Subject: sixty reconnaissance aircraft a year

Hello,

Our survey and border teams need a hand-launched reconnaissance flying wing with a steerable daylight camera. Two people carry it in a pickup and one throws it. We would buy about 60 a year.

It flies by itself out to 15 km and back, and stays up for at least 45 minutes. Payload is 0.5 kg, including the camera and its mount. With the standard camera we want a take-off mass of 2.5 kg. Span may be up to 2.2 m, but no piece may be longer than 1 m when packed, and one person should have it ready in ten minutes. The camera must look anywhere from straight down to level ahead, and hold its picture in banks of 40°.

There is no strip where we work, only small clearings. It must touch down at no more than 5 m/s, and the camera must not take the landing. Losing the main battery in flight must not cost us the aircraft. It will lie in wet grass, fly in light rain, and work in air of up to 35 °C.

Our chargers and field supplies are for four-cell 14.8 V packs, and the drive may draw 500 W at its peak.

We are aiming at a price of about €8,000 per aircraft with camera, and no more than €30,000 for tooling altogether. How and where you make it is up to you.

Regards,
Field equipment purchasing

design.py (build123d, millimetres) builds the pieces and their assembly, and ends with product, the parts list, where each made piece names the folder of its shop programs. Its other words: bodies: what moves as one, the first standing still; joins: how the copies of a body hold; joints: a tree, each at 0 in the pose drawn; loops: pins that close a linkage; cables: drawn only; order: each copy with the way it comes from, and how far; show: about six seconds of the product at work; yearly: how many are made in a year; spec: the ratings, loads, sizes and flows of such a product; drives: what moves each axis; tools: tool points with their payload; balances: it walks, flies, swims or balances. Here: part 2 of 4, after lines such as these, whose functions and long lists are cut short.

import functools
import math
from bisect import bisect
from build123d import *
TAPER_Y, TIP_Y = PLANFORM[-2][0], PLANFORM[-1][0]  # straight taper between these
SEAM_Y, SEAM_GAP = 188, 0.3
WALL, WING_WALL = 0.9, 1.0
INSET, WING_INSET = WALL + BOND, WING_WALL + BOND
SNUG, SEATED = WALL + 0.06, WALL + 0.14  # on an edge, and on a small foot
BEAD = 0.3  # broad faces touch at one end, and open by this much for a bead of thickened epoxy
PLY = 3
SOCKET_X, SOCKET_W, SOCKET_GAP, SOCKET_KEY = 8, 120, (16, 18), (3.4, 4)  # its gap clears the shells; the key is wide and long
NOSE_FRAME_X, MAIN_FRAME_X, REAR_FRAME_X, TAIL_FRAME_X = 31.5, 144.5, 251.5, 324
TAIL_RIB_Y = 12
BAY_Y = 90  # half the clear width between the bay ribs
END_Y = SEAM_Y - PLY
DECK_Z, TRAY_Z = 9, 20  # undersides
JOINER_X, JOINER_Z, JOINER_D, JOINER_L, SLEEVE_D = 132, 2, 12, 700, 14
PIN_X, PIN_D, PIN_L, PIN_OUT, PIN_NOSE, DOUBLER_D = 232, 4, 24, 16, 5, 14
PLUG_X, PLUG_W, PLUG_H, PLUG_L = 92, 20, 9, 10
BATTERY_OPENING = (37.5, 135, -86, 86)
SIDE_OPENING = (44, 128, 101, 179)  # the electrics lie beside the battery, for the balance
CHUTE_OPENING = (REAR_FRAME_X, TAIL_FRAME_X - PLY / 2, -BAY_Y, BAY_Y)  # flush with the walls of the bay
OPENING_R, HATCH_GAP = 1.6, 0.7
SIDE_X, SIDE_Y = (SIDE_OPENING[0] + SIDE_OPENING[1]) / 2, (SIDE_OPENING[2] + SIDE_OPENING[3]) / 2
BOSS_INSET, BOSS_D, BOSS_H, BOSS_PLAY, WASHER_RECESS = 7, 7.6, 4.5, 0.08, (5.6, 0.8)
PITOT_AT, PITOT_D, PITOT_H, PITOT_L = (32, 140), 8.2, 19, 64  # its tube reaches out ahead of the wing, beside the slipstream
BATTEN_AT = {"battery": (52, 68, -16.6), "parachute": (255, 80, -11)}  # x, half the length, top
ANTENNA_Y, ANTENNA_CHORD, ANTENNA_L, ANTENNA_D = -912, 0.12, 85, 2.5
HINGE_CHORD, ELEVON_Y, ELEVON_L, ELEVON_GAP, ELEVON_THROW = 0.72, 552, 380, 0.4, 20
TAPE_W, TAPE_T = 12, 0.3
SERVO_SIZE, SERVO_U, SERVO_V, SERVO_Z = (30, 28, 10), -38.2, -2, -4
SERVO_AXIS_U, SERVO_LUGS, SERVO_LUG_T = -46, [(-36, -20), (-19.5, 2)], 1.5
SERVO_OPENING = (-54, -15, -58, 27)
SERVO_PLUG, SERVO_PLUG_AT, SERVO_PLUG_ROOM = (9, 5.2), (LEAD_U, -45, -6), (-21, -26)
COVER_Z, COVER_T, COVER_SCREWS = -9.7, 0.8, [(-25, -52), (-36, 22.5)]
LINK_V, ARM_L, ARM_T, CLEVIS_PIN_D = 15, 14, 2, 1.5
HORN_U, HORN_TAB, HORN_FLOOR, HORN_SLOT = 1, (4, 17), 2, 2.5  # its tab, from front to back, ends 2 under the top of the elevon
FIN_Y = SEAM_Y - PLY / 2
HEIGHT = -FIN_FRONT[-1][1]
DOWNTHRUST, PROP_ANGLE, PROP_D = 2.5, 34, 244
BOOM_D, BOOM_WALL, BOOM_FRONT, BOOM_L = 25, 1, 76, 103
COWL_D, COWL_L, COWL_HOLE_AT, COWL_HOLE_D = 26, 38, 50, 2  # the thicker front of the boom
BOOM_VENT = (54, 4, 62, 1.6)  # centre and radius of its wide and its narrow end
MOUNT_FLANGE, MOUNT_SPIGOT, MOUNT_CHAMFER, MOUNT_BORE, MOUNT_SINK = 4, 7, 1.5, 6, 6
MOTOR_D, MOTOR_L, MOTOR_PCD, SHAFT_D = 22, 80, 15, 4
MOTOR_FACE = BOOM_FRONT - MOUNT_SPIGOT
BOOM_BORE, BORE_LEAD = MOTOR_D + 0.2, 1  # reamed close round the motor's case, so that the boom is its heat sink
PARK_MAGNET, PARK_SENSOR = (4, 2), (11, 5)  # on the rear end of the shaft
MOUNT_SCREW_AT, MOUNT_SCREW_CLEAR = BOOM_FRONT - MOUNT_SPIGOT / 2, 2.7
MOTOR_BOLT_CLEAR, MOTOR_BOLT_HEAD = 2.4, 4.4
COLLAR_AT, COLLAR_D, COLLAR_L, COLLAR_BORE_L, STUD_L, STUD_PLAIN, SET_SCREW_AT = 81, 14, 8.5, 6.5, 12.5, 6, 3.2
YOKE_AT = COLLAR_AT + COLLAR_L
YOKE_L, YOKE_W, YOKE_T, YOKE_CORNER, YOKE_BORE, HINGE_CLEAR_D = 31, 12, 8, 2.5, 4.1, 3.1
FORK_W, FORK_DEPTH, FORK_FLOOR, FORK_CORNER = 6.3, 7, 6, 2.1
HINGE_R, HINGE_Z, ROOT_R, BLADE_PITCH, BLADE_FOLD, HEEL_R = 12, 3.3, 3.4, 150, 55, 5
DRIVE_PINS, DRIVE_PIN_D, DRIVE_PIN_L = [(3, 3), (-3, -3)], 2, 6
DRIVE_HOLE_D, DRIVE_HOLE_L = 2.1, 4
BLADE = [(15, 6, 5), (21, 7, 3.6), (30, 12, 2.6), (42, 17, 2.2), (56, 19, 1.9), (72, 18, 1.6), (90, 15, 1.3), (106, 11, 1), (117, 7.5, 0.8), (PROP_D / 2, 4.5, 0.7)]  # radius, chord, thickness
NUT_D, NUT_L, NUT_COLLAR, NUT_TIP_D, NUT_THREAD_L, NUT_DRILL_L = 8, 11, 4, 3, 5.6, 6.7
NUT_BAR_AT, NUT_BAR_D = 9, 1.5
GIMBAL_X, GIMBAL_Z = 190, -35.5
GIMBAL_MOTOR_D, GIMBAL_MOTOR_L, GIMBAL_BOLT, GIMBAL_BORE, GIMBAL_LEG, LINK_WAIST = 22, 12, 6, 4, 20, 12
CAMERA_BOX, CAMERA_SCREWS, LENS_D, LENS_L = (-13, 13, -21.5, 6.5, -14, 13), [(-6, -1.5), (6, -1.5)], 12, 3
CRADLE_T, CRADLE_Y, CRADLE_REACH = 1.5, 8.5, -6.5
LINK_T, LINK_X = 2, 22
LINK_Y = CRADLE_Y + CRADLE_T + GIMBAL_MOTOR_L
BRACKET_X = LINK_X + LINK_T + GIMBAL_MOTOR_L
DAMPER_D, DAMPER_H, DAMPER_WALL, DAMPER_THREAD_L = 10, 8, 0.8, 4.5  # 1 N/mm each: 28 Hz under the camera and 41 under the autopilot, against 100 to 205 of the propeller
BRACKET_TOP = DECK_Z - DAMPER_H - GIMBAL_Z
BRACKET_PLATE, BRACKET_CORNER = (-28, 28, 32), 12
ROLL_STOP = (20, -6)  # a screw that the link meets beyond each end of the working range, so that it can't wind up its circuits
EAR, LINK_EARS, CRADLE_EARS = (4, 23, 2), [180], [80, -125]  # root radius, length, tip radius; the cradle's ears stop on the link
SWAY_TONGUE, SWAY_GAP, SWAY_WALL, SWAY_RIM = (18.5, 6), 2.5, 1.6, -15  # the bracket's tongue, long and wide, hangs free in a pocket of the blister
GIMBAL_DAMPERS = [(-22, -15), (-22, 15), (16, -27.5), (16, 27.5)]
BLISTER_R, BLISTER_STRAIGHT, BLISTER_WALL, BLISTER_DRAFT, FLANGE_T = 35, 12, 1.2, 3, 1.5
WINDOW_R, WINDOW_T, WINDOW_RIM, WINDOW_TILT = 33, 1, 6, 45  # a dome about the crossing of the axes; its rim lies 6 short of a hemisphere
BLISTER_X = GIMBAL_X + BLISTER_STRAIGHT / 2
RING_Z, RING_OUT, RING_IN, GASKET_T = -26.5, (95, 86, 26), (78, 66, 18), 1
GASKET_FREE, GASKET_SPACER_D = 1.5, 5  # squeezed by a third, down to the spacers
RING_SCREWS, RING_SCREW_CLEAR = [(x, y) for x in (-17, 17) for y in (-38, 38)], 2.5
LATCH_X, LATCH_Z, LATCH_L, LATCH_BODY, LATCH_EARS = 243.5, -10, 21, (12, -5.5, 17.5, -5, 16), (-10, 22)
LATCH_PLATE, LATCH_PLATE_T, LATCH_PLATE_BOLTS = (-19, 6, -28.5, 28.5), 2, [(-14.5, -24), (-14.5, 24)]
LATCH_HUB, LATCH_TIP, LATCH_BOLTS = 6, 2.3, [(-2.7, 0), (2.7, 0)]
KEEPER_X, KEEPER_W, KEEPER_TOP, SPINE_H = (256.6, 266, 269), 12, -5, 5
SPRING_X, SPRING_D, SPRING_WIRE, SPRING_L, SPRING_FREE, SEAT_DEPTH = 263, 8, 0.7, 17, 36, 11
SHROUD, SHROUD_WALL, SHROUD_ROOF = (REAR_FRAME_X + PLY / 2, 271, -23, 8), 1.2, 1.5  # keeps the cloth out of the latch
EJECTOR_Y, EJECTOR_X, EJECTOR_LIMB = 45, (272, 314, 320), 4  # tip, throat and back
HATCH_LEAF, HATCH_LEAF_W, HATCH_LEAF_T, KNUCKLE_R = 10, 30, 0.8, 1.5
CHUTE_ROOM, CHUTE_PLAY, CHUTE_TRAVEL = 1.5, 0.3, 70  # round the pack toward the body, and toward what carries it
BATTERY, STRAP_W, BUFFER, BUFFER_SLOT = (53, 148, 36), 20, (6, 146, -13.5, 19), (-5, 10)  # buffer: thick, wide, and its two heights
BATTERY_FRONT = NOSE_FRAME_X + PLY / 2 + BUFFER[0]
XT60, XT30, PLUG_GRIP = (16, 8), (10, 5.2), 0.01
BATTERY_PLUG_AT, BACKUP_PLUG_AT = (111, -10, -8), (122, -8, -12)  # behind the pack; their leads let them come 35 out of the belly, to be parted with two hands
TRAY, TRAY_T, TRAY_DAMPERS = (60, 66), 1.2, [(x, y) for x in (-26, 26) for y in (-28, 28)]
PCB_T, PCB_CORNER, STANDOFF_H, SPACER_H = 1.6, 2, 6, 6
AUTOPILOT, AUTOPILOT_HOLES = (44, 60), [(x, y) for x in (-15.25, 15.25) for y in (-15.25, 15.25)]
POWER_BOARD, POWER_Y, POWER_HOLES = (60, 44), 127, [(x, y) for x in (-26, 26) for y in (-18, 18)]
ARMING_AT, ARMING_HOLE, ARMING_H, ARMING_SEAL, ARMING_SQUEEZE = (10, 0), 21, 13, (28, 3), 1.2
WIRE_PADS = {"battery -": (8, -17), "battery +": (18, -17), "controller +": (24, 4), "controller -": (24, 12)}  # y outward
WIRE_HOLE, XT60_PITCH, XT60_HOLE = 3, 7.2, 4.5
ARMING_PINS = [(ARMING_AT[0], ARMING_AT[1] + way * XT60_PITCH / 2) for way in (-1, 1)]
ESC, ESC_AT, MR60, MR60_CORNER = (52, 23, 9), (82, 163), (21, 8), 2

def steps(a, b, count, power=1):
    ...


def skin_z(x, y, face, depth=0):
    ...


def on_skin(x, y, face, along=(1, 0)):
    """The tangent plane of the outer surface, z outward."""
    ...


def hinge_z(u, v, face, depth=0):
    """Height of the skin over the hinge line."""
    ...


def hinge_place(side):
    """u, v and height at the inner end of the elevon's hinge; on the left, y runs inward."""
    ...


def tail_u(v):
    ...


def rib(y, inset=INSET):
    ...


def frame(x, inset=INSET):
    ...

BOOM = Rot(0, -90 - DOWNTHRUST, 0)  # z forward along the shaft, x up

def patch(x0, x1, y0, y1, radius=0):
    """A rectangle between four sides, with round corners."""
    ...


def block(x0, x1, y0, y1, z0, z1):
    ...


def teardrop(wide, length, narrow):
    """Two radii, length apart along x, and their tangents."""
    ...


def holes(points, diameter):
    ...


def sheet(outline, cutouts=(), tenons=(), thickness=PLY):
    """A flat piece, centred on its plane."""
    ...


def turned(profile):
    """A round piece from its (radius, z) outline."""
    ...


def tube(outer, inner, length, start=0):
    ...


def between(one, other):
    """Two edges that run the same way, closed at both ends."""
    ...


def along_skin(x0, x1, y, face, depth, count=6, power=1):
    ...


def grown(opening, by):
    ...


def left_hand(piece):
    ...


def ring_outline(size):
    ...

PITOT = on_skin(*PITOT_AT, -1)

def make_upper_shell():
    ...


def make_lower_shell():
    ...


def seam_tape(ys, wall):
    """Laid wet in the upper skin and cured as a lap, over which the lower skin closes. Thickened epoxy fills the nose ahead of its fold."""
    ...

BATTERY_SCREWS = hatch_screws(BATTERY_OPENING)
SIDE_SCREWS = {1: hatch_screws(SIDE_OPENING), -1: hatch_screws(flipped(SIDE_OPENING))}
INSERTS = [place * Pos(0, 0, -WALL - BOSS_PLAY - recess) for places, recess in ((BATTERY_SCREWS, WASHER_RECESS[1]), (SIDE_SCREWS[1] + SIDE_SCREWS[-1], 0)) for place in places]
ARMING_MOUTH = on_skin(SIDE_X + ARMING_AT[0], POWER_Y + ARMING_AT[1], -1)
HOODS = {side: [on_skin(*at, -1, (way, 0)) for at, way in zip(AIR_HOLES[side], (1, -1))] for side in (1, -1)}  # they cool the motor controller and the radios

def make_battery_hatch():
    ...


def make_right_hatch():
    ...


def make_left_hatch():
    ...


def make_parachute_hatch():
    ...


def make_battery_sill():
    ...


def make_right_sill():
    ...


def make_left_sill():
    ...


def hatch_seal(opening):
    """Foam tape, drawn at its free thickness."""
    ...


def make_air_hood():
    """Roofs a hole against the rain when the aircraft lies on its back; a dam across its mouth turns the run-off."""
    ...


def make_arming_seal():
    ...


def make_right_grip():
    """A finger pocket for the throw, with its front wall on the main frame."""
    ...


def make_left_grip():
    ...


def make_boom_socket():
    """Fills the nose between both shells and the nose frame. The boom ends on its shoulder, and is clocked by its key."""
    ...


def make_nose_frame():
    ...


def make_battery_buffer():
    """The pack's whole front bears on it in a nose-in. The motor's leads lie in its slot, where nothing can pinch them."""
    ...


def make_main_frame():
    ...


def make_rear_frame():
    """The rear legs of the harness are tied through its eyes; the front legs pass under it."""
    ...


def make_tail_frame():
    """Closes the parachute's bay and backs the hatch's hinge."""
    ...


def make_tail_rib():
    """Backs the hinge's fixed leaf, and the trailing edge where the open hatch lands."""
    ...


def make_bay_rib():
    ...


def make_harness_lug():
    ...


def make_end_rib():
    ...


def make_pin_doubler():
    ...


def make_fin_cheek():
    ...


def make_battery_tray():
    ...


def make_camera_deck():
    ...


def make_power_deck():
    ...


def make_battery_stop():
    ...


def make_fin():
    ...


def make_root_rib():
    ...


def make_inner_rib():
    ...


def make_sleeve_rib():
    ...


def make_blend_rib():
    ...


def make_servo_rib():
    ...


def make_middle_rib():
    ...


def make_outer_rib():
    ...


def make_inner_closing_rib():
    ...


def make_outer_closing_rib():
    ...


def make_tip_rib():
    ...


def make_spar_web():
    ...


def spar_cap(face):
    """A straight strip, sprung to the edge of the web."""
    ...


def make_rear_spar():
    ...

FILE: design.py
# ================================================================ elevons and their drive
ELEVON_TILT = math.degrees((hinge_z(-5, ELEVON_L / 2, 1) - hinge_z(5, ELEVON_L / 2, 1)) / 10)


def elevon_section(v):
    """The wing's thickness under a flat top."""
    bottom = Edge.make_spline([(u, v, hinge_z(u, v, -1) - hinge_z(u, v, 1)) for u in steps(ELEVON_GAP, tail_u(v), 4)], parameters=steps(0, 1, 4))
    return Wire([bottom, *Wire.make_polygon([bottom @ 1, (tail_u(v), v, 0), (ELEVON_GAP, v, 0), bottom @ 0], close=False).edges()])


def make_right_elevon():
    front, back = HORN_TAB
    with BuildPart() as part:
        add(Solid.make_loft([elevon_section(v) for v in (0, ELEVON_L)]))
        with BuildSketch(Plane.XY.offset(-HORN_FLOOR)), Locations(((front + back) / 2, LINK_V)):
            SlotOverall(back - front + HORN_SLOT, HORN_SLOT)
        extrude(amount=-10, mode=Mode.SUBTRACT)
    return part.part


def make_left_elevon():
    return left_hand(make_right_elevon())


def make_hinge_tape():
    return sheet(patch(-TAPE_W / 2, TAPE_W / 2, 1 - ELEVON_L / 2, ELEVON_L / 2 - 1), thickness=TAPE_T)


def make_horn():
    front, back = ((Rot(0, ELEVON_TILT, 0) * Pos(u, 0, -HORN_FLOOR - 0.05)).position for u in HORN_TAB)
    with BuildSketch() as sketch:
        with BuildLine():
            Polyline((HORN_U + 1, -ARM_L - 2.4), (back.X - 0.6, -9), (back.X, back.Z), (front.X, front.Z), (front.X - 0.6, -9.3), (HORN_U - 1.7, -ARM_L + 2))
            ThreePointArc((HORN_U - 1.7, -ARM_L + 2), (HORN_U - 2.3, -ARM_L - 1.3), (HORN_U + 1, -ARM_L - 2.4))
        make_face()
    return sheet(sketch.sketch.face(), holes([(HORN_U, -ARM_L)], CLEVIS_PIN_D + 0.1), thickness=ARM_T)


def servo_lug(u, v, play=0):
    return patch(u - 4 - play, u + 4 + play, v - 4 - play, v + 4 + play)


def make_right_servo_frame():
    u0, u1, v0, v1 = SERVO_OPENING
    width, length, _ = SERVO_SIZE
    with BuildPart() as part:
        with BuildSketch(Plane.XY.offset(COVER_Z)):
            add(patch(SERVO_AXIS_U + 2, u1 - 0.5, v0 + 0.5, v1 - 0.5, 2.5))
            add(patch(u0, SERVO_U + width / 2 + 0.2, SERVO_V - length / 2 - 0.2, LINK_V + 3), mode=Mode.SUBTRACT)
        extrude(amount=15)
        roof = [Edge.make_spline([(u, v, hinge_z(u, v, 1, WING_INSET + bead)) for u in steps(u0, u1, 4)], parameters=steps(0, 1, 4)) for v, bead in zip(steps(v0, v1, 4), steps(BEAD, 0, 4, 4))]
        add(Solid.make_loft([between(edge, edge.moved(Pos(0, 0, 15))) for edge in roof]), mode=Mode.SUBTRACT)
        u, v, z = SERVO_PLUG_AT
        add(block(u0, SERVO_PLUG_ROOM[0], v - 1, SERVO_PLUG_ROOM[1], COVER_Z, 15), mode=Mode.SUBTRACT)  # room to grip the plug
        add(block(u - SERVO_PLUG[0] / 2 - 0.1, u + SERVO_PLUG[0] / 2 + 0.1, v0, v, COVER_Z, z + SERVO_PLUG[1] / 2), mode=Mode.SUBTRACT)  # the socket's bed
        for lug in SERVO_LUGS:
            extrude(servo_lug(*lug, 0.7).moved(Pos(0, 0, SERVO_Z + SERVO_LUG_T / 2)), amount=10, dir=(0, 0, -1), mode=Mode.SUBTRACT)
        with Locations(*SERVO_LUGS):
            Cylinder(1.5, 30, mode=Mode.SUBTRACT)  # M2 heat-set inserts
        with Locations(*COVER_SCREWS):
            Cylinder(0.85, 30, mode=Mode.SUBTRACT)  # 2.2 tapping screws
    return part.part


def make_left_servo_frame():
    return left_hand(make_right_servo_frame())


def make_servo_cover():
    u0, u1, v0, v1 = SERVO_OPENING
    slot = patch(u0 - 1, SERVO_AXIS_U + 7, LINK_V - 2, LINK_V + 2, 1)
    return sheet(patch(u0 + 0.4, u1 - 0.4, v0 + 0.4, v1 - 0.4, 2.6), [slot, *holes(COVER_SCREWS, 2.4)], thickness=COVER_T)


def make_elevon_servo():
    with BuildPart() as part:
        with Locations((SERVO_U, SERVO_V)):
            Box(*SERVO_SIZE)
        chamfer(part.edges().filter_by(Axis.Y), 0.8)
        for lug in SERVO_LUGS:
            add(sheet(servo_lug(*lug), holes([lug], 2.4), thickness=SERVO_LUG_T))
        with Locations(Pos(SERVO_AXIS_U, SERVO_V + SERVO_SIZE[1] / 2) * Rot(90, 0, 0)):
            Cylinder(2.05, 10, mode=Mode.SUBTRACT)
    return part.part


def make_elevon_servo_arm():
    """The output shaft along z with its arm along x; the shaft ends 5 inside the case."""
    with BuildPart() as part:
        add(sheet(teardrop(3.5, ARM_L, 2.3), holes([(ARM_L, 0)], CLEVIS_PIN_D + 0.1), thickness=ARM_T))
        Cylinder(2, LINK_V - SERVO_V - SERVO_SIZE[1] / 2 + 5, align=(Align.CENTER, Align.CENTER, Align.MIN))
    return part.part


ROD_ENDS = Vector(SERVO_AXIS_U, 0, SERVO_Z - ARM_L), Vector(HORN_U, 0, -ARM_L)
ROD_L = (ROD_ENDS[1] - ROD_ENDS[0]).length


def make_clevis():
    with BuildPart() as part:
        with BuildSketch(Plane.XZ):
            Circle(2)
            add(patch(0, 7, -2, 2))
            Circle(CLEVIS_PIN_D / 2, mode=Mode.SUBTRACT)
        extrude(amount=2.5, both=True)
        add(block(-3, 5, -ARM_T / 2 - 0.2, ARM_T / 2 + 0.2, -3, 3), mode=Mode.SUBTRACT)
        add(tube(3.9, 3.05, 6).moved(Pos(7, 0, 0) * Rot(0, 90, 0)))
    return part.part


def make_pushrod():
    return tube(3, 2, ROD_L - 14, 7)


# ================================================================ boom, motor and propeller
MOUNT_SCREW = Pos(-COWL_D / 2, 0, MOUNT_SCREW_AT) * Rot(0, -90, 0)
COWL_HOLES = [Rot(0, 0, turn) * Pos(COWL_D / 2, 0, COWL_HOLE_AT) * Rot(0, 90, 0) for turn in (-45, 45)]


def boom_vent():
    wide_at, wide_r, narrow_at, narrow_r = BOOM_VENT
    return teardrop(wide_r, narrow_at - wide_at, narrow_r).moved(Pos(0, wide_at) * Rot(0, 0, 90))


def boom_keyway():
    end = BOOM_FRONT - BOOM_L
    return patch(-SOCKET_KEY[0] / 2, SOCKET_KEY[0] / 2, end - 6, end + SOCKET_KEY[1], 1.6)


def make_boom():
    bore, seat, end, step = BOOM_BORE / 2, BOOM_D / 2 - BOOM_WALL, BOOM_FRONT - BOOM_L, BOOM_FRONT - COWL_L
    with BuildPart() as part:
        add(turned([(bore, end), (BOOM_D / 2 - 0.3, end), (BOOM_D / 2, end + 0.3), (BOOM_D / 2, step), (COWL_D / 2, step + 0.5), (COWL_D / 2, BOOM_FRONT),
                    (seat, BOOM_FRONT), (seat, MOTOR_FACE), (bore, MOTOR_FACE - BORE_LEAD)]))
        with BuildSketch(Plane.XZ):
            add(boom_vent())
        extrude(amount=BOOM_D, both=True, mode=Mode.SUBTRACT)
        with BuildSketch(Plane.XZ):
            add(boom_keyway())
        extrude(amount=-BOOM_D, mode=Mode.SUBTRACT)
        with Locations(*COWL_HOLES):
            Cylinder(COWL_HOLE_D / 2, 6, mode=Mode.SUBTRACT)
        with Locations(MOUNT_SCREW):
            Cylinder(MOUNT_SCREW_CLEAR / 2, 6, mode=Mode.SUBTRACT)
    return part.part


MOTOR_BOLTS = [(MOTOR_PCD / 2 * math.cos(a), MOTOR_PCD / 2 * math.sin(a)) for a in (math.radians(45 + 90 * k) for k in range(4))]
SPIGOT_R = BOOM_D / 2 - BOOM_WALL - 0.04
MOUNT_L = MOUNT_SPIGOT + MOUNT_FLANGE
MOUNT_OUTLINE = [(SPIGOT_R - 0.5, 0), (SPIGOT_R, 0.5), (SPIGOT_R, MOUNT_SPIGOT), (BOOM_D / 2, MOUNT_SPIGOT), (BOOM_D / 2, MOUNT_L - MOUNT_CHAMFER), (BOOM_D / 2 - MOUNT_CHAMFER, MOUNT_L)]


def make_motor_mount():
    with BuildPart() as part:
        add(turned([(MOUNT_BORE / 2, 0), *MOUNT_OUTLINE, (MOUNT_BORE / 2, MOUNT_L)]))
        with Locations(*[(x, y, MOUNT_L) for x, y in MOTOR_BOLTS]):
            CounterBoreHole(MOTOR_BOLT_CLEAR / 2, MOTOR_BOLT_HEAD / 2, MOUNT_SINK)  # M2 cap screws
        with Locations(Pos(0, 0, -MOTOR_FACE) * MOUNT_SCREW):
            Cylinder(1.25, COWL_D, mode=Mode.SUBTRACT)  # M2.5
    return part.part


def make_motor_stator():
    """The case with both bearing seats and the wound core; z = 0 is the mounting face."""
    r, back, seat = MOTOR_D / 2, -MOTOR_L, (9 - 0.01) / 2  # 684 bearings, N7
    with BuildPart() as part:
        add(turned([(seat, 0), (r, 0), (r, back), (seat, back), (seat, back + 4), (3.5, back + 4), (3.5, -10), (7.7, -10), (7.7, back + 4.5),
                    (r - 0.5, back + 4.5), (r - 0.5, -4.5), (3.5, -4.5), (3.5, -4), (seat, -4)]))
        with Locations(*MOTOR_BOLTS):
            Cylinder(1, 9, mode=Mode.SUBTRACT)
        with Locations(Pos(0, 0, BOOM_VENT[0] - MOTOR_FACE)), GridLocations(0, MOTOR_D, 1, 2):
            Box(6, 3, 10, mode=Mode.SUBTRACT)
        with Locations((0, 0, back)), PolarLocations(9, 6, 30):
            Cylinder(1.2, 9, mode=Mode.SUBTRACT)
    return part.part


SHAFT_END = COLLAR_AT + COLLAR_BORE_L - MOTOR_FACE
SHAFT_FLAT = 1.6


def make_motor_rotor():
    r = SHAFT_D / 2
    with BuildPart() as part:
        add(turned([(0, -MOTOR_L), (r, -MOTOR_L), (r, -8.5), (8, -8.5), (8, 7 - MOTOR_L), (10.2, 7 - MOTOR_L), (10.2, -5.5), (2.7, -5.5), (2.7, -4), (r, -4),
                    (r, SHAFT_END - 0.3), (r - 0.3, SHAFT_END), (0, SHAFT_END)]))
        with Locations((0, 0, SHAFT_END)), GridLocations(0, 2 * SHAFT_FLAT + 2, 1, 2):
            Box(SHAFT_D, 2, 2 * COLLAR_BORE_L, mode=Mode.SUBTRACT)
    return part.part


def make_park_magnet():
    r, length = PARK_MAGNET[0] / 2, PARK_MAGNET[1]
    return turned([(0, 0), (r - 0.15, 0), (r, 0.2), (r, length - 0.2), (r - 0.15, length), (0, length)])


def make_park_sensor():
    """A cap on the motor's rear face, over the magnet; z = 0 is its rim."""
    r, room = PARK_SENSOR[0] / 2, PARK_MAGNET[1] + 0.8
    return turned([(r - 0.9, 0), (r, 0), (r, -PARK_SENSOR[1]), (0, -PARK_SENSOR[1]), (0, -room), (r - 0.9, -room)])


COLLAR_OUTLINE = [(COLLAR_D / 2 - 0.4, 0), (COLLAR_D / 2, 0.4), (COLLAR_D / 2, COLLAR_L), (2, COLLAR_L), (2, COLLAR_L + STUD_L - 0.5), (1.5, COLLAR_L + STUD_L)]


def drive_hole():
    """Drilled down from z = 0, with the drill's point."""
    r = DRIVE_HOLE_D / 2
    return turned([(0, 0), (r, 0), (r, 0.6 * r - DRIVE_HOLE_L), (0, -DRIVE_HOLE_L)])


def make_prop_collar():
    with BuildPart() as part:
        add(turned([(0, COLLAR_BORE_L), (SHAFT_D / 2, COLLAR_BORE_L), (SHAFT_D / 2, 0.3), (SHAFT_D / 2 + 0.3, 0), *COLLAR_OUTLINE, (0, COLLAR_L + STUD_L)]))  # M4 stud
        with Locations(Pos(0, 0, SET_SCREW_AT) * Rot(90, 0, 0)):
            Cylinder(1.5, COLLAR_D, mode=Mode.SUBTRACT)  # M3 set screws on the shaft's flats
        add([drive_hole().moved(Pos(x, y, COLLAR_L)) for x, y in DRIVE_PINS], mode=Mode.SUBTRACT)
    return part.part


HINGE_HOLES = [Rot(0, 0, turn) * Pos(HINGE_R, -YOKE_W / 2, HINGE_Z) * Rot(90, 0, 0) for turn in (0, 180)]


def yoke_fork(way):
    return patch(*sorted((way * FORK_FLOOR, way * (YOKE_L / 2 + 5))), -FORK_W / 2, FORK_W / 2, FORK_CORNER)


def make_yoke():
    """The web in front of each fork stops the blade at both ends of its swing; two pins carry the torque."""
    with BuildPart() as part:
        with BuildSketch():
            RectangleRounded(YOKE_L, YOKE_W, YOKE_CORNER)
            Circle(YOKE_BORE / 2, mode=Mode.SUBTRACT)
        extrude(amount=YOKE_T)
        for way in (-1, 1):
            extrude(yoke_fork(way), amount=FORK_DEPTH, dir=(0, 0, 1), mode=Mode.SUBTRACT)
        with Locations(*HINGE_HOLES):
            CounterBoreHole(1.5, HINGE_CLEAR_D / 2, YOKE_W / 2)  # a close hole in one cheek, M3 in the other
        add([drive_hole().moved(Pos(x, y) * Rot(180, 0, 0)) for x, y in DRIVE_PINS], mode=Mode.SUBTRACT)
    return part.part


def make_blade():
    """Built about its hinge, x outward and z forward. Open, its shoulder meets the yoke's web; folded, its heel does, and keeps its tip 9 clear of the wing.
    Between the two its root runs 0.3 clear."""
    web = FORK_DEPTH - HINGE_Z
    lean = math.asin(web / HEEL_R) - math.radians(BLADE_FOLD)
    with BuildPart() as part:
        for radius, chord, thick in BLADE:
            with BuildSketch(Plane.YZ.offset(radius - HINGE_R)):
                Ellipse(chord / 2, thick / 2, rotation=math.degrees(math.atan(BLADE_PITCH / (2 * math.pi * max(radius, 26)))))
        loft()
        with BuildSketch(Plane.XZ):
            Circle(ROOT_R)
            Polygon((0, -ROOT_R), (7, -2), (7, 2), (4, web), (2.5, web), (0, ROOT_R - 0.1), align=None)
            Polygon((0, 0), (-HEEL_R * math.cos(lean), HEEL_R * math.sin(lean)), (-3, -2.6), (0, -3), align=None)
            Circle(HINGE_CLEAR_D / 2, mode=Mode.SUBTRACT)
        extrude(amount=3, both=True)
    return part.part


NUT_OUTLINE = [(NUT_D / 2, 0), (NUT_D / 2, NUT_COLLAR), (NUT_TIP_D / 2, NUT_L)]


def make_spinner_nut():
    with BuildPart() as part:
        add(turned([(0, NUT_DRILL_L), (1.65, NUT_DRILL_L), (1.65, NUT_THREAD_L), (2, NUT_THREAD_L), (2, 0), *NUT_OUTLINE, (0, NUT_L)]))  # M4
        with Locations(Pos(0, 0, NUT_BAR_AT) * Rot(90, 0, 0)):
            Cylinder(NUT_BAR_D / 2, NUT_D, mode=Mode.SUBTRACT)  # for a tommy bar
    return part.part


# ================================================================ camera mount
def motor_holes(x, y, upright):
    bolts = [(x, y + k) if upright else (x + k, y) for k in (-GIMBAL_BOLT, GIMBAL_BOLT)]
    return [*holes(bolts, 2.4), *holes([(x, y)], GIMBAL_BORE)]


def leg(length, waist=GIMBAL_LEG):
    """A strip along x from the round end at a motor's axis."""
    r = GIMBAL_LEG / 2
    return Face(Wire([Edge.make_three_point_arc((0, r), (-r, 0), (0, -r)), *Wire.make_polygon([(0, -r), (length, -waist / 2), (length, waist / 2), (0, r)], close=False).edges()]))


def eared(face, turns):
    """A leg with stop ears, which point away from its motor's axis."""
    with BuildSketch() as sketch:
        add([face, *[teardrop(*EAR).moved(Rot(0, 0, turn)) for turn in turns]])
    return sketch.sketch.face()


def bend_allowance(thickness):
    return math.pi / 2 * 1.38 * thickness


def angle_legs(name):
    """Thickness, width at the bend and both legs of a bent piece, each laid from the origin along x up to its length at the bend."""
    if name == "cradle":
        first, second = CAMERA_BOX[5] - CRADLE_T, CRADLE_Y - CRADLE_T - CRADLE_REACH
        return CRADLE_T, GIMBAL_LEG, (first, eared(leg(first), CRADLE_EARS), motor_holes(0, 0, True)), (second, patch(0, second, -GIMBAL_LEG / 2, GIMBAL_LEG / 2), holes([(y - CRADLE_REACH, x) for x, y in CAMERA_SCREWS], 2.4))
    if name == "link":
        first, second = LINK_X - LINK_T, LINK_Y - LINK_T
        return LINK_T, LINK_WAIST, (first, leg(first, LINK_WAIST), motor_holes(0, 0, True)), (second, eared(leg(second, LINK_WAIST), LINK_EARS), motor_holes(0, 0, True))
    first, second = BRACKET_X - LINK_T, BRACKET_TOP - 2 * LINK_T
    x0, x1, half = BRACKET_PLATE
    with BuildSketch() as plate:
        add([patch(x0, x1, -half, half, BRACKET_CORNER), patch(0, first, -GIMBAL_LEG / 2, GIMBAL_LEG / 2)])
    with BuildSketch() as hanger:
        add([leg(second), patch(-SWAY_TONGUE[0], 0, -SWAY_TONGUE[1] / 2, SWAY_TONGUE[1] / 2, 1)])
    return LINK_T, GIMBAL_LEG, (first, plate.sketch.face(), holes(GIMBAL_DAMPERS, 3.4)), (second, hanger.sketch.face(), [*motor_holes(0, 0, True), *holes([ROLL_STOP], 2.4)])


def angle(name):
    """The first leg lies on z = 0, the second stands up from its end; the inner radius is one thickness."""
    t, width, (first, base, base_holes), (second, flange, flange_holes) = angle_legs(name)
    with BuildPart() as part:
        add(sheet(base, base_holes, thickness=t).moved(Pos(0, 0, t / 2)))
        add(sheet(flange, flange_holes, thickness=t).moved(Pos(first + 1.5 * t, 0, second + 2 * t) * Rot(0, 90, 0) * OVER))
        with BuildSketch(Plane.XZ):
            with Locations((first, 2 * t)):
                Circle(2 * t)
                Circle(t, mode=Mode.SUBTRACT)
            add(patch(first, first + 2 * t, 0, 2 * t), mode=Mode.INTERSECT)
        extrude(amount=width / 2, both=True)
    return part.part


def make_camera_cradle():
    return angle("cradle")


def make_gimbal_link():
    return angle("link")


def make_gimbal_bracket():
    return angle("bracket")


def gimbal_motor_half(profile, z):
    with BuildPart() as part:
        add(turned(profile))
        with Locations((0, -GIMBAL_BOLT, z), (0, GIMBAL_BOLT, z)):
            Cylinder(1, 6, mode=Mode.SUBTRACT)  # M2
    return part.part


def make_gimbal_stator():
    r = GIMBAL_MOTOR_D / 2
    return gimbal_motor_half([(1.7, 0), (r, 0), (r, 3), (8.4, 3), (8.4, 8.5), (3, 8.5), (3, 11.5), (1.7, 11.5)], 0)


def make_gimbal_rotor():
    r = GIMBAL_MOTOR_D / 2
    return gimbal_motor_half([(3.03, GIMBAL_MOTOR_L), (3.03, 8.55), (8.7, 8.55), (8.7, 3.4), (r, 3.4), (r, GIMBAL_MOTOR_L)], GIMBAL_MOTOR_L)


def make_camera():
    """Its zoom lens looks down from where the axes cross, and so meets the window squarely in every pose."""
    with BuildPart() as part:
        add(block(*CAMERA_BOX))
        chamfer(part.edges().filter_by(Axis.Y), 1.5)
        add(tube(LENS_D, LENS_D - 2, LENS_L, CAMERA_BOX[4] - LENS_L))
        with Locations(*[(x, y, CAMERA_BOX[5]) for x, y in CAMERA_SCREWS]):
            Cylinder(1, 8, mode=Mode.SUBTRACT)  # M2
    return part.part


FLANGE_Z = RING_Z - GASKET_T - GIMBAL_Z  # above the gimbal's axes
WINDOW = Pos(GIMBAL_X - BLISTER_X, 0) * Rot(0, WINDOW_TILT - 180, 0)  # in the blister; z runs to its pole, forward and down


def blister_body(radius, height):
    """A half capsule under z = 0, with drafted walls up to height."""
    half, spread = BLISTER_STRAIGHT / 2, height * math.tan(math.radians(BLISTER_DRAFT))
    with BuildPart() as part:
        with BuildSketch(Plane.XZ) as side:
            with BuildLine():
                RadiusArc((0, -radius), (radius, 0), -radius)
                Polyline((radius, 0), (radius + spread, height), (0, height), (0, -radius))
            make_face()
        end = Solid.revolve(side.sketch.face(), 180, Axis.Z)
        add([end.moved(Pos(half, 0) * Rot(0, 0, -90)), end.moved(Pos(-half, 0) * Rot(0, 0, 90))])
        for turn in (90, -90):
            extrude(side.sketch.face().moved(Rot(0, 0, turn)), amount=half, both=True)
    return part.part


def dome(radius, inner=0):
    with BuildPart() as part:
        with BuildSketch(Plane.XZ) as side:
            Circle(radius)
            if inner:
                Circle(inner, mode=Mode.SUBTRACT)
            add(patch(0, radius + 1, WINDOW_RIM, radius + 1), mode=Mode.INTERSECT)
        revolve(side.sketch, Axis.Z)
    return part.part


def make_blister_window():
    return dome(WINDOW_R, WINDOW_R - WINDOW_T)


def make_blister():
    """A hood over the roll motor. The window is bonded on its slanted face and in its flange.
    A pocket round the bracket's tongue ends the sway of the dampers before the camera meets the window."""
    seat = Plane(WINDOW).offset(WINDOW_RIM)
    tongue = (GIMBAL_X + BRACKET_X - BLISTER_X, 2 * BLISTER_R, -SWAY_TONGUE[1] / 2, SWAY_TONGUE[1] / 2)
    outside, inside = (block(*grown(tongue, by), -BLISTER_R, SWAY_RIM) for by in (SWAY_GAP + SWAY_WALL, SWAY_GAP))
    pocket = (outside - inside) & blister_body(BLISTER_R - BLISTER_WALL / 2, FLANGE_Z)
    with BuildPart() as part:
        add(blister_body(BLISTER_R, FLANGE_Z - FLANGE_T / 2).split(seat, Keep.BOTTOM))
        add(sheet(ring_outline(RING_OUT), holes(RING_SCREWS, RING_SCREW_CLEAR), thickness=FLANGE_T).moved(Pos(0, 0, FLANGE_Z - FLANGE_T / 2)))
        add(blister_body(BLISTER_R - BLISTER_WALL, FLANGE_Z + 1).split(seat.offset(-BLISTER_WALL), Keep.BOTTOM), mode=Mode.SUBTRACT)
        add(pocket)
        add(dome(WINDOW_R + 0.1).moved(WINDOW), mode=Mode.SUBTRACT)
        with Locations(seat):
            Cylinder(math.sqrt((WINDOW_R - WINDOW_T) ** 2 - WINDOW_RIM**2), 3 * BLISTER_WALL, mode=Mode.SUBTRACT)
    return part.part


def make_blister_gasket():
    return sheet(ring_outline(RING_OUT), [ring_outline(RING_IN), *holes(RING_SCREWS, GASKET_SPACER_D + 0.2)], thickness=GASKET_FREE)


def make_blister_ring():
    """Flat for the gasket, and shaped to the belly above."""
    with BuildPart() as part:
        add(sheet(ring_outline(RING_OUT), [ring_outline(RING_IN), *holes(RING_SCREWS, 1.7)], thickness=16).moved(Pos(0, 0, 8)))
        belly = [[(x, y, skin_z(BLISTER_X + x, y, -1) - 0.1 - RING_Z) for y in steps(-50, 50, 6)] for x in steps(-54, 54, 6)]
        add(Solid.extrude(Face.make_surface_from_array_of_points(belly, 1e-3), (0, 0, 20)), mode=Mode.SUBTRACT)
    return part.part


# ================================================================ parachute bay
def make_latch_servo():
    width, y0, y1, z0, z1 = LATCH_BODY
    with BuildPart() as part:
        add(block(-width / 2, width / 2, y0, y1, z0, z1))
        add(sheet(patch(-width / 2, width / 2, LATCH_EARS[0] - 2.5, LATCH_EARS[1] + 2.5), holes([(0, y) for y in LATCH_EARS], 2.4), thickness=2).moved(Pos(0, 0, DECK_Z - LATCH_PLATE_T - 1)))
        with Locations((0, 0, z0)):
            Cylinder(1.55, 10, mode=Mode.SUBTRACT)
    return part.part


def latch_plate(tapped=()):
    width, y0, y1 = LATCH_BODY[:3]
    return sheet(patch(*LATCH_PLATE, 2), [patch(-width / 2 - 0.3, width, y0 - 0.3, y1 + 0.3), *holes(LATCH_PLATE_BOLTS, 3.4), *tapped], thickness=LATCH_PLATE_T)


def make_latch_plate():
    """Carries the servo; its own screws are reached through the blister's opening."""
    return latch_plate(holes([(0, y) for y in LATCH_EARS], 2))  # M2


def make_latch_horn():
    """The servo's output shaft with its round horn; z = 0 is the middle of the arm."""
    end = LATCH_BODY[3] + 5 - LATCH_Z - ARM_T / 2
    with BuildPart() as part:
        add(turned([(0, ARM_T / 2), (LATCH_HUB, ARM_T / 2), (LATCH_HUB, 1.5 * ARM_T), (1.5, 1.5 * ARM_T), (1.5, end), (0, end)]))
        with Locations(*LATCH_BOLTS):
            Cylinder(1, 3 * ARM_T, mode=Mode.SUBTRACT)  # M2
    return part.part


def make_latch_arm():
    return sheet(teardrop(LATCH_HUB, LATCH_L - LATCH_TIP, LATCH_TIP), holes(LATCH_BOLTS, 2.4), thickness=ARM_T)


def make_hatch_keeper():
    """Its lip lies on the latch arm, which draws it shut by a ramp; the spring presses on the lip. Its spine stiffens the hatch as far as the hinge."""
    front, throat, back = KEEPER_X
    foot = [(x, skin_z(x, 0, -1, SEATED)) for x in steps(front, CHUTE_OPENING[1] - 3, 4)]
    under, over = LATCH_Z - 1, LATCH_Z + ARM_T
    with BuildPart() as part:
        with BuildSketch(Plane.XZ):
            with BuildLine():
                Spline(*foot)
                Polyline(foot[-1], (foot[-1][0], foot[-1][1] + SPINE_H), (back + 3, foot[1][1] + SPINE_H), (back, KEEPER_TOP), (front, KEEPER_TOP),
                         (front, over), (throat, over), (throat, under), (front, under), foot[0])
            make_face()
        extrude(amount=KEEPER_W / 2, both=True)
        with BuildSketch(Plane.YZ.offset(front)):
            Polygon((-KEEPER_W / 2, over), (-2.5, over), (-KEEPER_W / 2, over + 1), align=None)
        extrude(amount=throat - front, mode=Mode.SUBTRACT)
    return part.part


def batten(x, half, top):
    """Stands across a hatch, so that the airflow can't lift its front edge."""
    foot = Edge.make_spline([(y, frame(x, SNUG).edge(y, -1)) for y in steps(-half, half, 8)])
    return sheet(Face(Wire([foot, *Wire.make_polygon([foot @ 1, (half, top), (-half, top), foot @ 0], close=False).edges()])))


def make_battery_batten():
    return batten(*BATTEN_AT["battery"])


def make_parachute_batten():
    return batten(*BATTEN_AT["parachute"])


def make_hatch_spring():
    return tube(SPRING_D, SPRING_D - 2 * SPRING_WIRE, SPRING_L)


def make_spring_seat():
    """z = 0 is the floor of the pocket. Its walls shroud the sweep of the latch, with a gate for the keeper."""
    x0, x1, y0, y1 = SHROUD
    floor, low = KEEPER_TOP + SPRING_L, BATTEN_AT["parachute"][2] + 0.4
    with BuildPart() as part:
        add(block(x0 - SPRING_X, x1 - SPRING_X, y0, y1, low - floor, SHROUD_ROOF))
        add(block(x0 - SPRING_X, x1 - SPRING_X - SHROUD_WALL, y0 + SHROUD_WALL, y1 - SHROUD_WALL, low - floor, 0), mode=Mode.SUBTRACT)
        add(block(0, x1, -KEEPER_W / 2 - 0.5, y1 - SHROUD_WALL, low - floor, 0.5 - SPRING_L), mode=Mode.SUBTRACT)
        down = (Align.CENTER, Align.CENTER, Align.MAX)
        Cylinder(SPRING_D / 2 + 1.5, SEAT_DEPTH, align=down)
        Cylinder(SPRING_D / 2 + 0.3, SEAT_DEPTH, align=down, mode=Mode.SUBTRACT)
    return part.part


def ejector_mouth(play=0):
    """It widens toward the front, so that the pack slides out."""
    tip, throat, _ = EJECTOR_X
    web, front = rib(EJECTOR_Y, SNUG), BATTEN_AT["parachute"][0] + PLY / 2
    under = lambda x, depth: (x, web.edge(x, 1) - CHUTE_ROOM - depth - play)
    return [(front, BATTEN_AT["parachute"][2] + play), (throat - play, web.edge(throat, -1) + EJECTOR_LIMB - 1 + play), under(throat - play, EJECTOR_LIMB), under(tip - play, EJECTOR_LIMB - 1)]


def make_ejector():
    """Two of these forks stand on the hatch and reach over the pack. As the hatch swings, they lift it out of the bay into the airflow."""
    tip, _, back = EJECTOR_X
    web, mouth = rib(EJECTOR_Y, SNUG), ejector_mouth()
    foot = Edge.make_spline([(x, web.edge(x, -1)) for x in steps(mouth[0][0], back, 4)])
    rest = [foot @ 0, *mouth, *[(x, web.edge(x, 1) - CHUTE_ROOM) for x in (tip, back)], foot @ 1]
    return sheet(Face(Wire([foot, *Wire.make_polygon(rest, close=False).edges()])))


HATCH_HINGE = on_skin(CHUTE_OPENING[1] - HATCH_GAP / 2, 0, -1) * Pos(0, 0, KNUCKLE_R + 0.05)

def hinge_leaf(way, knuckles):
    with BuildPart() as part:
        add(block(*sorted((way * (KNUCKLE_R + 0.1), way * HATCH_LEAF)), -HATCH_LEAF_W / 2, HATCH_LEAF_W / 2, -KNUCKLE_R, HATCH_LEAF_T - KNUCKLE_R))
        for y0, y1 in knuckles:
            add(block(*sorted((0, way * 2 * KNUCKLE_R)), y0, y1, -KNUCKLE_R, HATCH_LEAF_T - KNUCKLE_R))
            add(Solid.make_cylinder(KNUCKLE_R, y1 - y0, Plane((0, y0, 0), z_dir=(0, 1, 0))))
    return part.part


def make_fixed_hinge_leaf():
    with BuildPart() as part:
        add(hinge_leaf(1, [(-15, -7.05), (7.05, 15)]))
        Cylinder(0.4, HATCH_LEAF_W, rotation=(90, 0, 0))
    return part.part


def make_moving_hinge_leaf():
    with BuildPart() as part:
        add(hinge_leaf(-1, [(-7, 7)]))
        Cylinder(0.43, HATCH_LEAF_W, rotation=(90, 0, 0), mode=Mode.SUBTRACT)
    return part.part


def make_parachute():
    """Packed, it lies in the ejectors, clear of every wall of the bay through the whole swing of the hatch."""
    hinge = HATCH_HINGE.position
    swing = lambda x: Solid.make_cylinder(hinge.X - x - CHUTE_ROOM, 2 * BAY_Y, Plane((hinge.X, -BAY_Y, hinge.Z), z_dir=(0, 1, 0)))
    x0, x1, half = SHROUD[0], CHUTE_OPENING[1] - CHUTE_ROOM, BAY_Y - CHUTE_ROOM - HATCH_GAP
    section = lambda y: between(along_skin(x0, x1, y, 1, WALL + CHUTE_ROOM), along_skin(x0, x1, y, -1, WALL + CHUTE_PLAY))
    _, x, y0, y1 = grown(SHROUD, CHUTE_ROOM)
    mouth = ejector_mouth(CHUTE_PLAY)
    fork = Face(Wire.make_polygon([*mouth, (mouth[-1][0], 30), (x1 + 1, 30), (x1 + 1, -30), (mouth[0][0], -30)]))
    with BuildPart() as part:
        add(Solid.make_loft([section(y) for y in steps(-half, half, 6)]))
        add(swing(x0), mode=Mode.INTERSECT)
        add(block(x0, x + 20, y0, y1, -30, 30) - swing(SHROUD[1]), mode=Mode.SUBTRACT)
        add(block(x0, x1, -BAY_Y, BAY_Y, -30, BATTEN_AT["parachute"][2] + CHUTE_PLAY), mode=Mode.SUBTRACT)
        spine = skin_z(CHUTE_OPENING[1], 0, -1, SEATED) + SPINE_H
        add(block(x0, x1 + 1, -KEEPER_W / 2 - CHUTE_PLAY, KEEPER_W / 2 + CHUTE_PLAY, -30, spine), mode=Mode.SUBTRACT)
        add([sheet(fork, thickness=PLY + 2 * CHUTE_PLAY).moved(rib(EJECTOR_Y).place(side)) for side in (1, -1)], mode=Mode.SUBTRACT)
    return part.part


# ================================================================ electrics and bought parts
def make_avionics_tray():
    """Aluminium, so that it takes clinched standoffs."""
    return sheet(patch(-TRAY[0] / 2, TRAY[0] / 2, -TRAY[1] / 2, TRAY[1] / 2, 4), [*holes(TRAY_DAMPERS, 3.4), *holes(AUTOPILOT_HOLES, 4.2)], thickness=TRAY_T)


def board(size, bolts, large_pads=()):
    with BuildPart() as part:
        with BuildSketch():
            RectangleRounded(*size, PCB_CORNER)
            add([*holes(bolts, 3.2), *large_pads], mode=Mode.SUBTRACT)
        extrude(amount=PCB_T)
    return part.part


def make_autopilot():
    return board(AUTOPILOT, AUTOPILOT_HOLES)


def make_power_board():
    return board(POWER_BOARD, POWER_HOLES, [*holes([(x, -y) for x, y in WIRE_PADS.values()], WIRE_HOLE), *holes(ARMING_PINS, XT60_HOLE)])


def brick(length, width, height, radius=1.5):
    """A cased unit that stands on z = 0."""
    with BuildPart() as part:
        Box(length, width, height, align=(Align.CENTER, Align.CENTER, Align.MIN))
        fillet(part.edges().filter_by(Axis.Z), radius)
    return part.part


def make_battery():
    with BuildPart() as part:
        Box(*BATTERY, align=(Align.CENTER, Align.CENTER, Align.MAX))
        fillet(part.edges().filter_by(Axis.Y), 4)
    return part.part


def make_battery_strap():
    half = BATTERY[1] / 2
    return sheet(patch(-half - 1, half + 1, -BATTERY[2] - 1, PLY + 1, 1), [patch(-half, half, -BATTERY[2], PLY)], thickness=STRAP_W)


def socket(width, height, length, play=-PLUG_GRIP):
    """A keyed socket with its mouth at z = 0 and its body behind."""
    with BuildPart() as part:
        add(block(-width / 2, width / 2, -height / 2, height / 2, -length, 0))
        add(plug_nose(width, height, play), mode=Mode.SUBTRACT)
    return part.part


def plug_nose(width, height, play=0):
    x, y = width / 2 - 1 + play, height / 2 - 1 + play
    return Solid.extrude(Face(Wire.make_polygon([(-x, -y), (x - 1.5, -y), (x, 1.5 - y), (x, y - 1.5), (x - 1.5, y), (-x, y)])), (0, 0, -6 - abs(play)))


def plug(width, height, length, radius=0):
    with BuildPart() as part:
        add([Solid.extrude(patch(-width / 2, width / 2, -height / 2, height / 2, radius), (0, 0, length)), plug_nose(width, height)])
    return part.part


def make_arming_plug():
    with BuildPart() as part:
        add(plug(*XT60, 14))
        with Locations(Pos(0, 0, 14) * Rot(90, 0, 0)):
            Torus(4.5, 1.7)
    return part.part


def make_motor_controller():
    with BuildPart() as part:
        add(brick(*ESC))
        add(plug_nose(*MR60, -PLUG_GRIP).moved(Plane((-ESC[0] / 2, 0, ESC[2] / 2), (0, 1, 0), (-1, 0, 0)).location), mode=Mode.SUBTRACT)
    return part.part


def make_pitot():
    """z points out of the belly; the tube lies along the line of flight, and the pressure sensor sits in the foot."""
    ahead = (PITOT.inverse() * Pos(PITOT.position - Vector(1, 0, 0))).position
    with BuildPart() as part:
        add(turned([(0, -7), (4, -7), (4, 0.05), (6, 0.05), (6, 1), (2.5, 4), (2.5, PITOT_H + 3), (0, PITOT_H + 3)]))
        add(turned([(0, -4), (2, -4), (2, PITOT_L - 4), (1, PITOT_L), (0.5, PITOT_L), (0.5, PITOT_L - 8), (0, PITOT_L - 8)]).moved(Plane((0, 0, PITOT_H), z_dir=ahead).location))
    return part.part


def fitting(radius, height):
    """A low dome on the skin, with a stem through it."""
    return turned([(0, -3), (2, -3), (2, 0.03), (radius, 0.03), (radius, height / 2), (radius * 0.6, height), (0, height)])


ANTENNA_LIFT = 1.6


def make_video_antenna():
    with BuildPart() as part:
        add(fitting(3, 3.6))
        add(turned([(0, 0), (ANTENNA_D / 2, 0), (ANTENNA_D / 2, ANTENNA_L - 0.5), (ANTENNA_D / 2 - 0.5, ANTENNA_L), (0, ANTENNA_L)]).moved(Pos(0, 0, ANTENNA_LIFT) * Rot(0, 90, 0)))
    return part.part


def make_antenna_clip():
    with BuildPart() as part:
        with BuildSketch(Plane.YZ):
            Polygon((-4, 0.03), (4, 0.03), (1.6, 3.6), (-1.6, 3.6), align=None)
            with Locations((0, ANTENNA_LIFT)):
                Circle(ANTENNA_D / 2 + 0.02, mode=Mode.SUBTRACT)
        extrude(amount=2, both=True)
    return part.part


def make_wing_sleeve():
    length = JOINER_L / 2 - SEAM_Y + 0.3
    return turned([(JOINER_D / 2 + 0.05, 0), (SLEEVE_D / 2, 0), (SLEEVE_D / 2, length + 1.5), (0, length + 1.5), (0, length), (JOINER_D / 2 + 0.05, length)])


def screw(diameter, length, head_d, head_h, top_d, key):
    """The head bears on z = 0; key is the width of its socket or recess."""
    r = diameter / 2
    with BuildPart() as part:
        add(turned([(0, -length), (r * 0.76, -length), (r, r * 0.24 - length), (r, 0), (head_d / 2, 0), (head_d / 2, head_h * 0.35), (top_d / 2, head_h), (0, head_h)]))
        with BuildSketch(Plane.XY.offset(head_h)):
            RegularPolygon(key / 2, 6, major_radius=False)
        extrude(amount=-head_h * 0.6, mode=Mode.SUBTRACT)
    return part.part


def hexagon_nut(diameter, flats, height):
    with BuildPart() as part:
        with BuildSketch():
            RegularPolygon(flats / 2, 6, major_radius=False)
            Circle(diameter / 2, mode=Mode.SUBTRACT)
        extrude(amount=height)
    return part.part


def dowel(diameter, length):
    r, lead = diameter / 2, diameter / 10
    return turned([(0, 0), (r - lead, 0), (r, lead), (r, length - lead), (r - lead, length), (0, length)])


def make_incidence_pin():
    """Its bullet nose finds the hole from 1.8 away, before lock and plug meet theirs."""
    r = PIN_D / 2
    return turned([(0, 0), (0.3, 0), (r - 0.5, PIN_NOSE / 2), (r, PIN_NOSE), (r, PIN_L - 0.4), (r - 0.4, PIN_L), (0, PIN_L)])


def make_joiner():
    r, end = JOINER_D / 2, JOINER_L / 2
    return turned([(r - 1, -end), (r - 0.6, -end), (r, 1 - end), (r, end - 1), (r - 0.6, end), (r - 1, end)])


def make_thumb_screw():
    return turned([(0, -7), (1.15, -7), (1.5, -6.65), (1.5, 0), (3.6, 0), (4, 0.4), (4, 2.6), (3.6, 3), (0, 3)])


def make_set_screw():
    with BuildPart() as part:
        add(turned([(0, -4), (1.15, -4), (1.5, -3.65), (1.5, 0), (0, 0)]))
        with BuildSketch():
            RegularPolygon(0.75, 6, major_radius=False)
        extrude(amount=-1.5, mode=Mode.SUBTRACT)
    return part.part


def post(diameter, height):
    """An M3 stud above z = 0 and a tapped body below."""
    return turned([(0, 6), (1.5, 6), (1.5, 0), (diameter / 2, 0), (diameter / 2, -height), (1.5, -height), (1.5, 5.5 - height), (0, 5.5 - height)])


def make_damper():
    """A hollow silicone ball between an M3 stud above z = 0 and a tapped bush."""
    r, middle, bush = DAMPER_D / 2, -DAMPER_H / 2, DAMPER_THREAD_L - DAMPER_H
    with BuildPart() as part:
        with BuildSketch(Plane.XZ) as side:
            with Locations((0, middle)):
                Circle(r)
                Circle(r - DAMPER_WALL, mode=Mode.SUBTRACT)
            add(patch(0, r, -DAMPER_H, 0), mode=Mode.INTERSECT)
            add([patch(0, 1.5, 0, 6), patch(0, 3.5, -1, 0), patch(0, 3.5, -DAMPER_H, 1 - DAMPER_H), patch(0, 2.2, -DAMPER_H, bush + 0.5)])
            add(patch(0, 1.5, -DAMPER_H, bush), mode=Mode.SUBTRACT)
        revolve(side.sketch, Axis.Z)
        with Locations(Pos(0, 0, middle) * Rot(90, 0, 0) * Pos(0, 0, r)):
            Cylinder(0.75, 4, mode=Mode.SUBTRACT)  # a vent
    return part.part


# ================================================================ where everything lies
SIDES = (1, -1)  # right, then left
LIFT = Pos(0, 0, HEIGHT)
OVER = Rot(180, 0, 0)
HINGE = {side: hinge_place(side) for side in SIDES}
PROP = BOOM * Rot(0, 0, 90 - PROP_ANGLE)
MOTOR = Pos(0, 0, MOTOR_FACE)
BLADE_ROOTS = [PROP * Rot(0, 0, turn) * Pos(HINGE_R, 0, YOKE_AT + HINGE_Z) for turn in (0, 180)]
GIMBAL = Pos(GIMBAL_X, 0, GIMBAL_Z)
ROLL = GIMBAL * Plane((BRACKET_X, 0, 0), (0, 0, 1), (-1, 0, 0)).location
PITCH = GIMBAL * Plane((0, LINK_Y, 0), (1, 0, 0), (0, -1, 0)).location
GIMBAL_STOP = ROLL * Pos(*ROLL_STOP)
LATCH = Pos(LATCH_X, 0, LATCH_Z + ARM_T / 2)
TRAY_TOP = Pos(SIDE_X, -SIDE_Y, DECK_Z - DAMPER_H)
POWER = Pos(SIDE_X, POWER_Y, DECK_Z - SPACER_H) * OVER
PILOT = TRAY_TOP * Pos(0, 0, -STANDOFF_H) * OVER
ARMING = POWER * Pos(*ARMING_AT, PCB_T + ARMING_H) * Rot(0, 0, 90)
BATTERY_PLUG, BACKUP_PLUG = (Plane(at, (0, 0, 1), (0, -1, 0)).location for at in (BATTERY_PLUG_AT, BACKUP_PLUG_AT))
ESC_PLACE = Pos(*ESC_AT, DECK_Z - ESC[2])
DAMPER_AT = [(GIMBAL_X + x, y) for x, y in GIMBAL_DAMPERS] + [(SIDE_X + x, y - SIDE_Y) for x, y in TRAY_DAMPERS]
SPACER_AT = [(SIDE_X + x, POWER_Y + y) for x, y in POWER_HOLES]
PLATE_SCREW_AT = [(LATCH_X + x, y) for x, y in LATCH_PLATE_BOLTS]


def handed(side):
    """Turns a flat piece over for the left side."""
    return Location() if side > 0 else OVER


def spanwise(x, y, z, side=1):
    """z of the piece points outward."""
    return Plane((x, side * y, z), (1, 0, 0), (0, side, 0)).location


def in_wing(side, u, v, z):
    return HINGE[side] * Pos(u, side * v, z)


def servo_plug_place(side):
    return in_wing(side, *SERVO_PLUG_AT) * spanwise(0, 0, 0, side)


def rod_place(side):
    along = (ROD_ENDS[1] - ROD_ENDS[0]).normalized()
    return in_wing(side, 0, LINK_V, 0) * Plane(ROD_ENDS[0], along, along.cross(Vector(0, 1, 0))).location


def motor_screws(motor, rotor_sheet):
    """Two into the stator, then two into the rotor."""
    return [*[motor * Pos(0, k, -LINK_T) * OVER for k in (-GIMBAL_BOLT, GIMBAL_BOLT)], *[motor * Pos(k, 0, GIMBAL_MOTOR_L + rotor_sheet) for k in (-GIMBAL_BOLT, GIMBAL_BOLT)]]


if __name__ == "__main__":
    bay_rib, end_rib, fin_cheek, doubler, fin, stop = make_bay_rib(), make_end_rib(), make_fin_cheek(), make_pin_doubler(), make_fin(), make_battery_stop()
    root_rib, inner_rib, sleeve_rib, blend_rib, servo_rib = make_root_rib(), make_inner_rib(), make_sleeve_rib(), make_blend_rib(), make_servo_rib()
    middle_rib, outer_rib, inner_closing, outer_closing, tip_rib = make_middle_rib(), make_outer_rib(), make_inner_closing_rib(), make_outer_closing_rib(), make_tip_rib()
    spar_web, upper_cap, lower_cap, rear_spar, wing_sleeve, tape, horn = make_spar_web(), spar_cap(1), spar_cap(-1), make_rear_spar(), make_wing_sleeve(), make_hinge_tape(), make_horn()
    servo, arm, cover, clevis, pushrod, blade, hood = make_elevon_servo(), make_elevon_servo_arm(), make_servo_cover(), make_clevis(), make_pushrod(), make_blade(), make_air_hood()
    gimbal_stator, gimbal_rotor, vent, tail_rib, lug, ejector = make_gimbal_stator(), make_gimbal_rotor(), fitting(3.5, 2.4), make_tail_rib(), make_harness_lug(), make_ejector()
    wing_socket, wing_plug, servo_socket, servo_plug = socket(PLUG_W, PLUG_H, PLUG_L, 0.3), plug(PLUG_W, PLUG_H, PLUG_L), socket(*SERVO_PLUG, 10), plug(*SERVO_PLUG, 8)
    nose_tape, wing_tape = seam_tape(steps(SOCKET_W / 2 + 0.5, END_Y - 0.5, 6), WALL), seam_tape(steps(SEAM_Y + PLY + 0.5, TIP_Y - PLY - 0.5, 30), WING_WALL)
    side_seal, thumb_screw, washer, m3x5, m3x10 = hatch_seal(SIDE_OPENING), make_thumb_screw(), tube(5.2, 2.98, 0.5), screw(3, 5, 5.7, 1.65, 2.6, 2), screw(3, 10, 5.6, 2.4, 3.2, 2)
    incidence_pin, clevis_pin, set_screw = make_incidence_pin(), dowel(CLEVIS_PIN_D, 5), make_set_screw()
    outer_ring, inner_ring, insert, standoff = tube(9, 5.7, 4), tube(5.6, 4, 4), tube(4, 3, 4, -4), tube(4.2, 3, STANDOFF_H)
    damper, spacer, nut = make_damper(), post(5, SPACER_H), hexagon_nut(3, 5.5, 2.4)
    m3x6, m3x12, m2x4, m2x8 = screw(3, 6, 5.7, 1.65, 2.6, 2), screw(3, 12, 5.7, 1.65, 2.6, 2), screw(2, 4, 4, 1.6, 2.4, 1.2), screw(2, 8, 3.8, 2, 3.5, 1.5)
    tapping, small_insert, small_nut, bush = screw(2.2, 6.5, 4.2, 1.8, 2.8, 1.4), tube(3, 2, 3, -3), hexagon_nut(2, 4, 1.6), tube(GIMBAL_BORE - 0.05, 3, LINK_T)
    drive_pin, m2x16, m3x8, gasket_spacer = dowel(DRIVE_PIN_D, DRIVE_PIN_L), screw(2, 16, 3.8, 2, 3.5, 1.5), screw(3, 8, 5.7, 1.65, 2.6, 2), tube(GASKET_SPACER_D, 2.4, GASKET_T)

    assembly = Compound(children=[
        Location() * make_upper_shell(),  # Upper shell-1
        Location() * make_lower_shell(),  # Lower shell-1
        Location() * make_battery_hatch(),  # Battery hatch-1
        Location() * make_right_hatch(),  # Right hatch-1
        Location() * make_left_hatch(),  # Left hatch-1
        Location() * make_parachute_hatch(),  # Parachute hatch-1
        Location() * nose_tape,  # Right nose tape-1
        Location() * left_hand(nose_tape),  # Left nose tape-1
        Location() * make_battery_sill(),  # Battery sill-1
        Location() * make_right_sill(),  # Right sill-1
        Location() * make_left_sill(),  # Left sill-1
        Location() * hatch_seal(BATTERY_OPENING),  # Battery seal-1
        Location() * side_seal,  # Right seal-1
        Location() * left_hand(side_seal),  # Left seal-1
        *[place * insert for place in INSERTS],  # Insert
        *[place * thumb_screw for place in BATTERY_SCREWS],  # Thumb screw
        *[place * Pos(0, 0, -WALL - BOSS_PLAY - 0.6) * washer for place in BATTERY_SCREWS],  # Retaining washer
        *[place * m3x6 for side in SIDES for place in SIDE_SCREWS[side]],  # Hatch screw
        *[place * hood for side in SIDES for place in HOODS[side]],  # Air hood
        ARMING_MOUTH * Pos(0, 0, -SEATED - ARMING_SEAL[1] / 2) * make_arming_seal(),  # Arming seal-1
        Location() * make_right_grip(),  # Right grip-1
        Location() * make_left_grip(),  # Left grip-1
        Location() * make_boom_socket(),  # Boom socket-1
        frame(BATTERY_FRONT - BUFFER[0] / 2).place() * make_battery_buffer(),  # Battery buffer-1
        frame(NOSE_FRAME_X).place() * make_nose_frame(),  # Nose frame-1
        frame(MAIN_FRAME_X).place() * make_main_frame(),  # Main frame-1
        frame(REAR_FRAME_X).place() * make_rear_frame(),  # Rear frame-1
        frame(TAIL_FRAME_X).place() * make_tail_frame(),  # Tail frame-1
        *[rib(TAIL_RIB_Y).place(side) * tail_rib for side in SIDES],  # Tail rib
        *[rib(BAY_Y + PLY / 2).place(side) * bay_rib for side in SIDES],  # Bay rib
        *[rib(BAY_Y + 1.5 * PLY).place(side) * lug for side in SIDES],  # Harness lug
        *[rib(FIN_Y).place(side) * end_rib for side in SIDES],  # End rib
        *[rib(FIN_Y - PLY).place(side) * fin_cheek for side in SIDES],  # Fin cheek
        *[spanwise(PIN_X, SEAM_Y + k * 1.5 * PLY, JOINER_Z, side) * doubler for k in (-1, 1) for side in SIDES],  # Pin doubler
        Pos(0, 0, TRAY_Z + PLY / 2) * make_battery_tray(),  # Battery tray-1
        Pos(0, 0, DECK_Z + PLY / 2) * make_camera_deck(),  # Camera deck-1
        Pos(0, 0, DECK_Z + PLY / 2) * make_power_deck(),  # Power deck-1
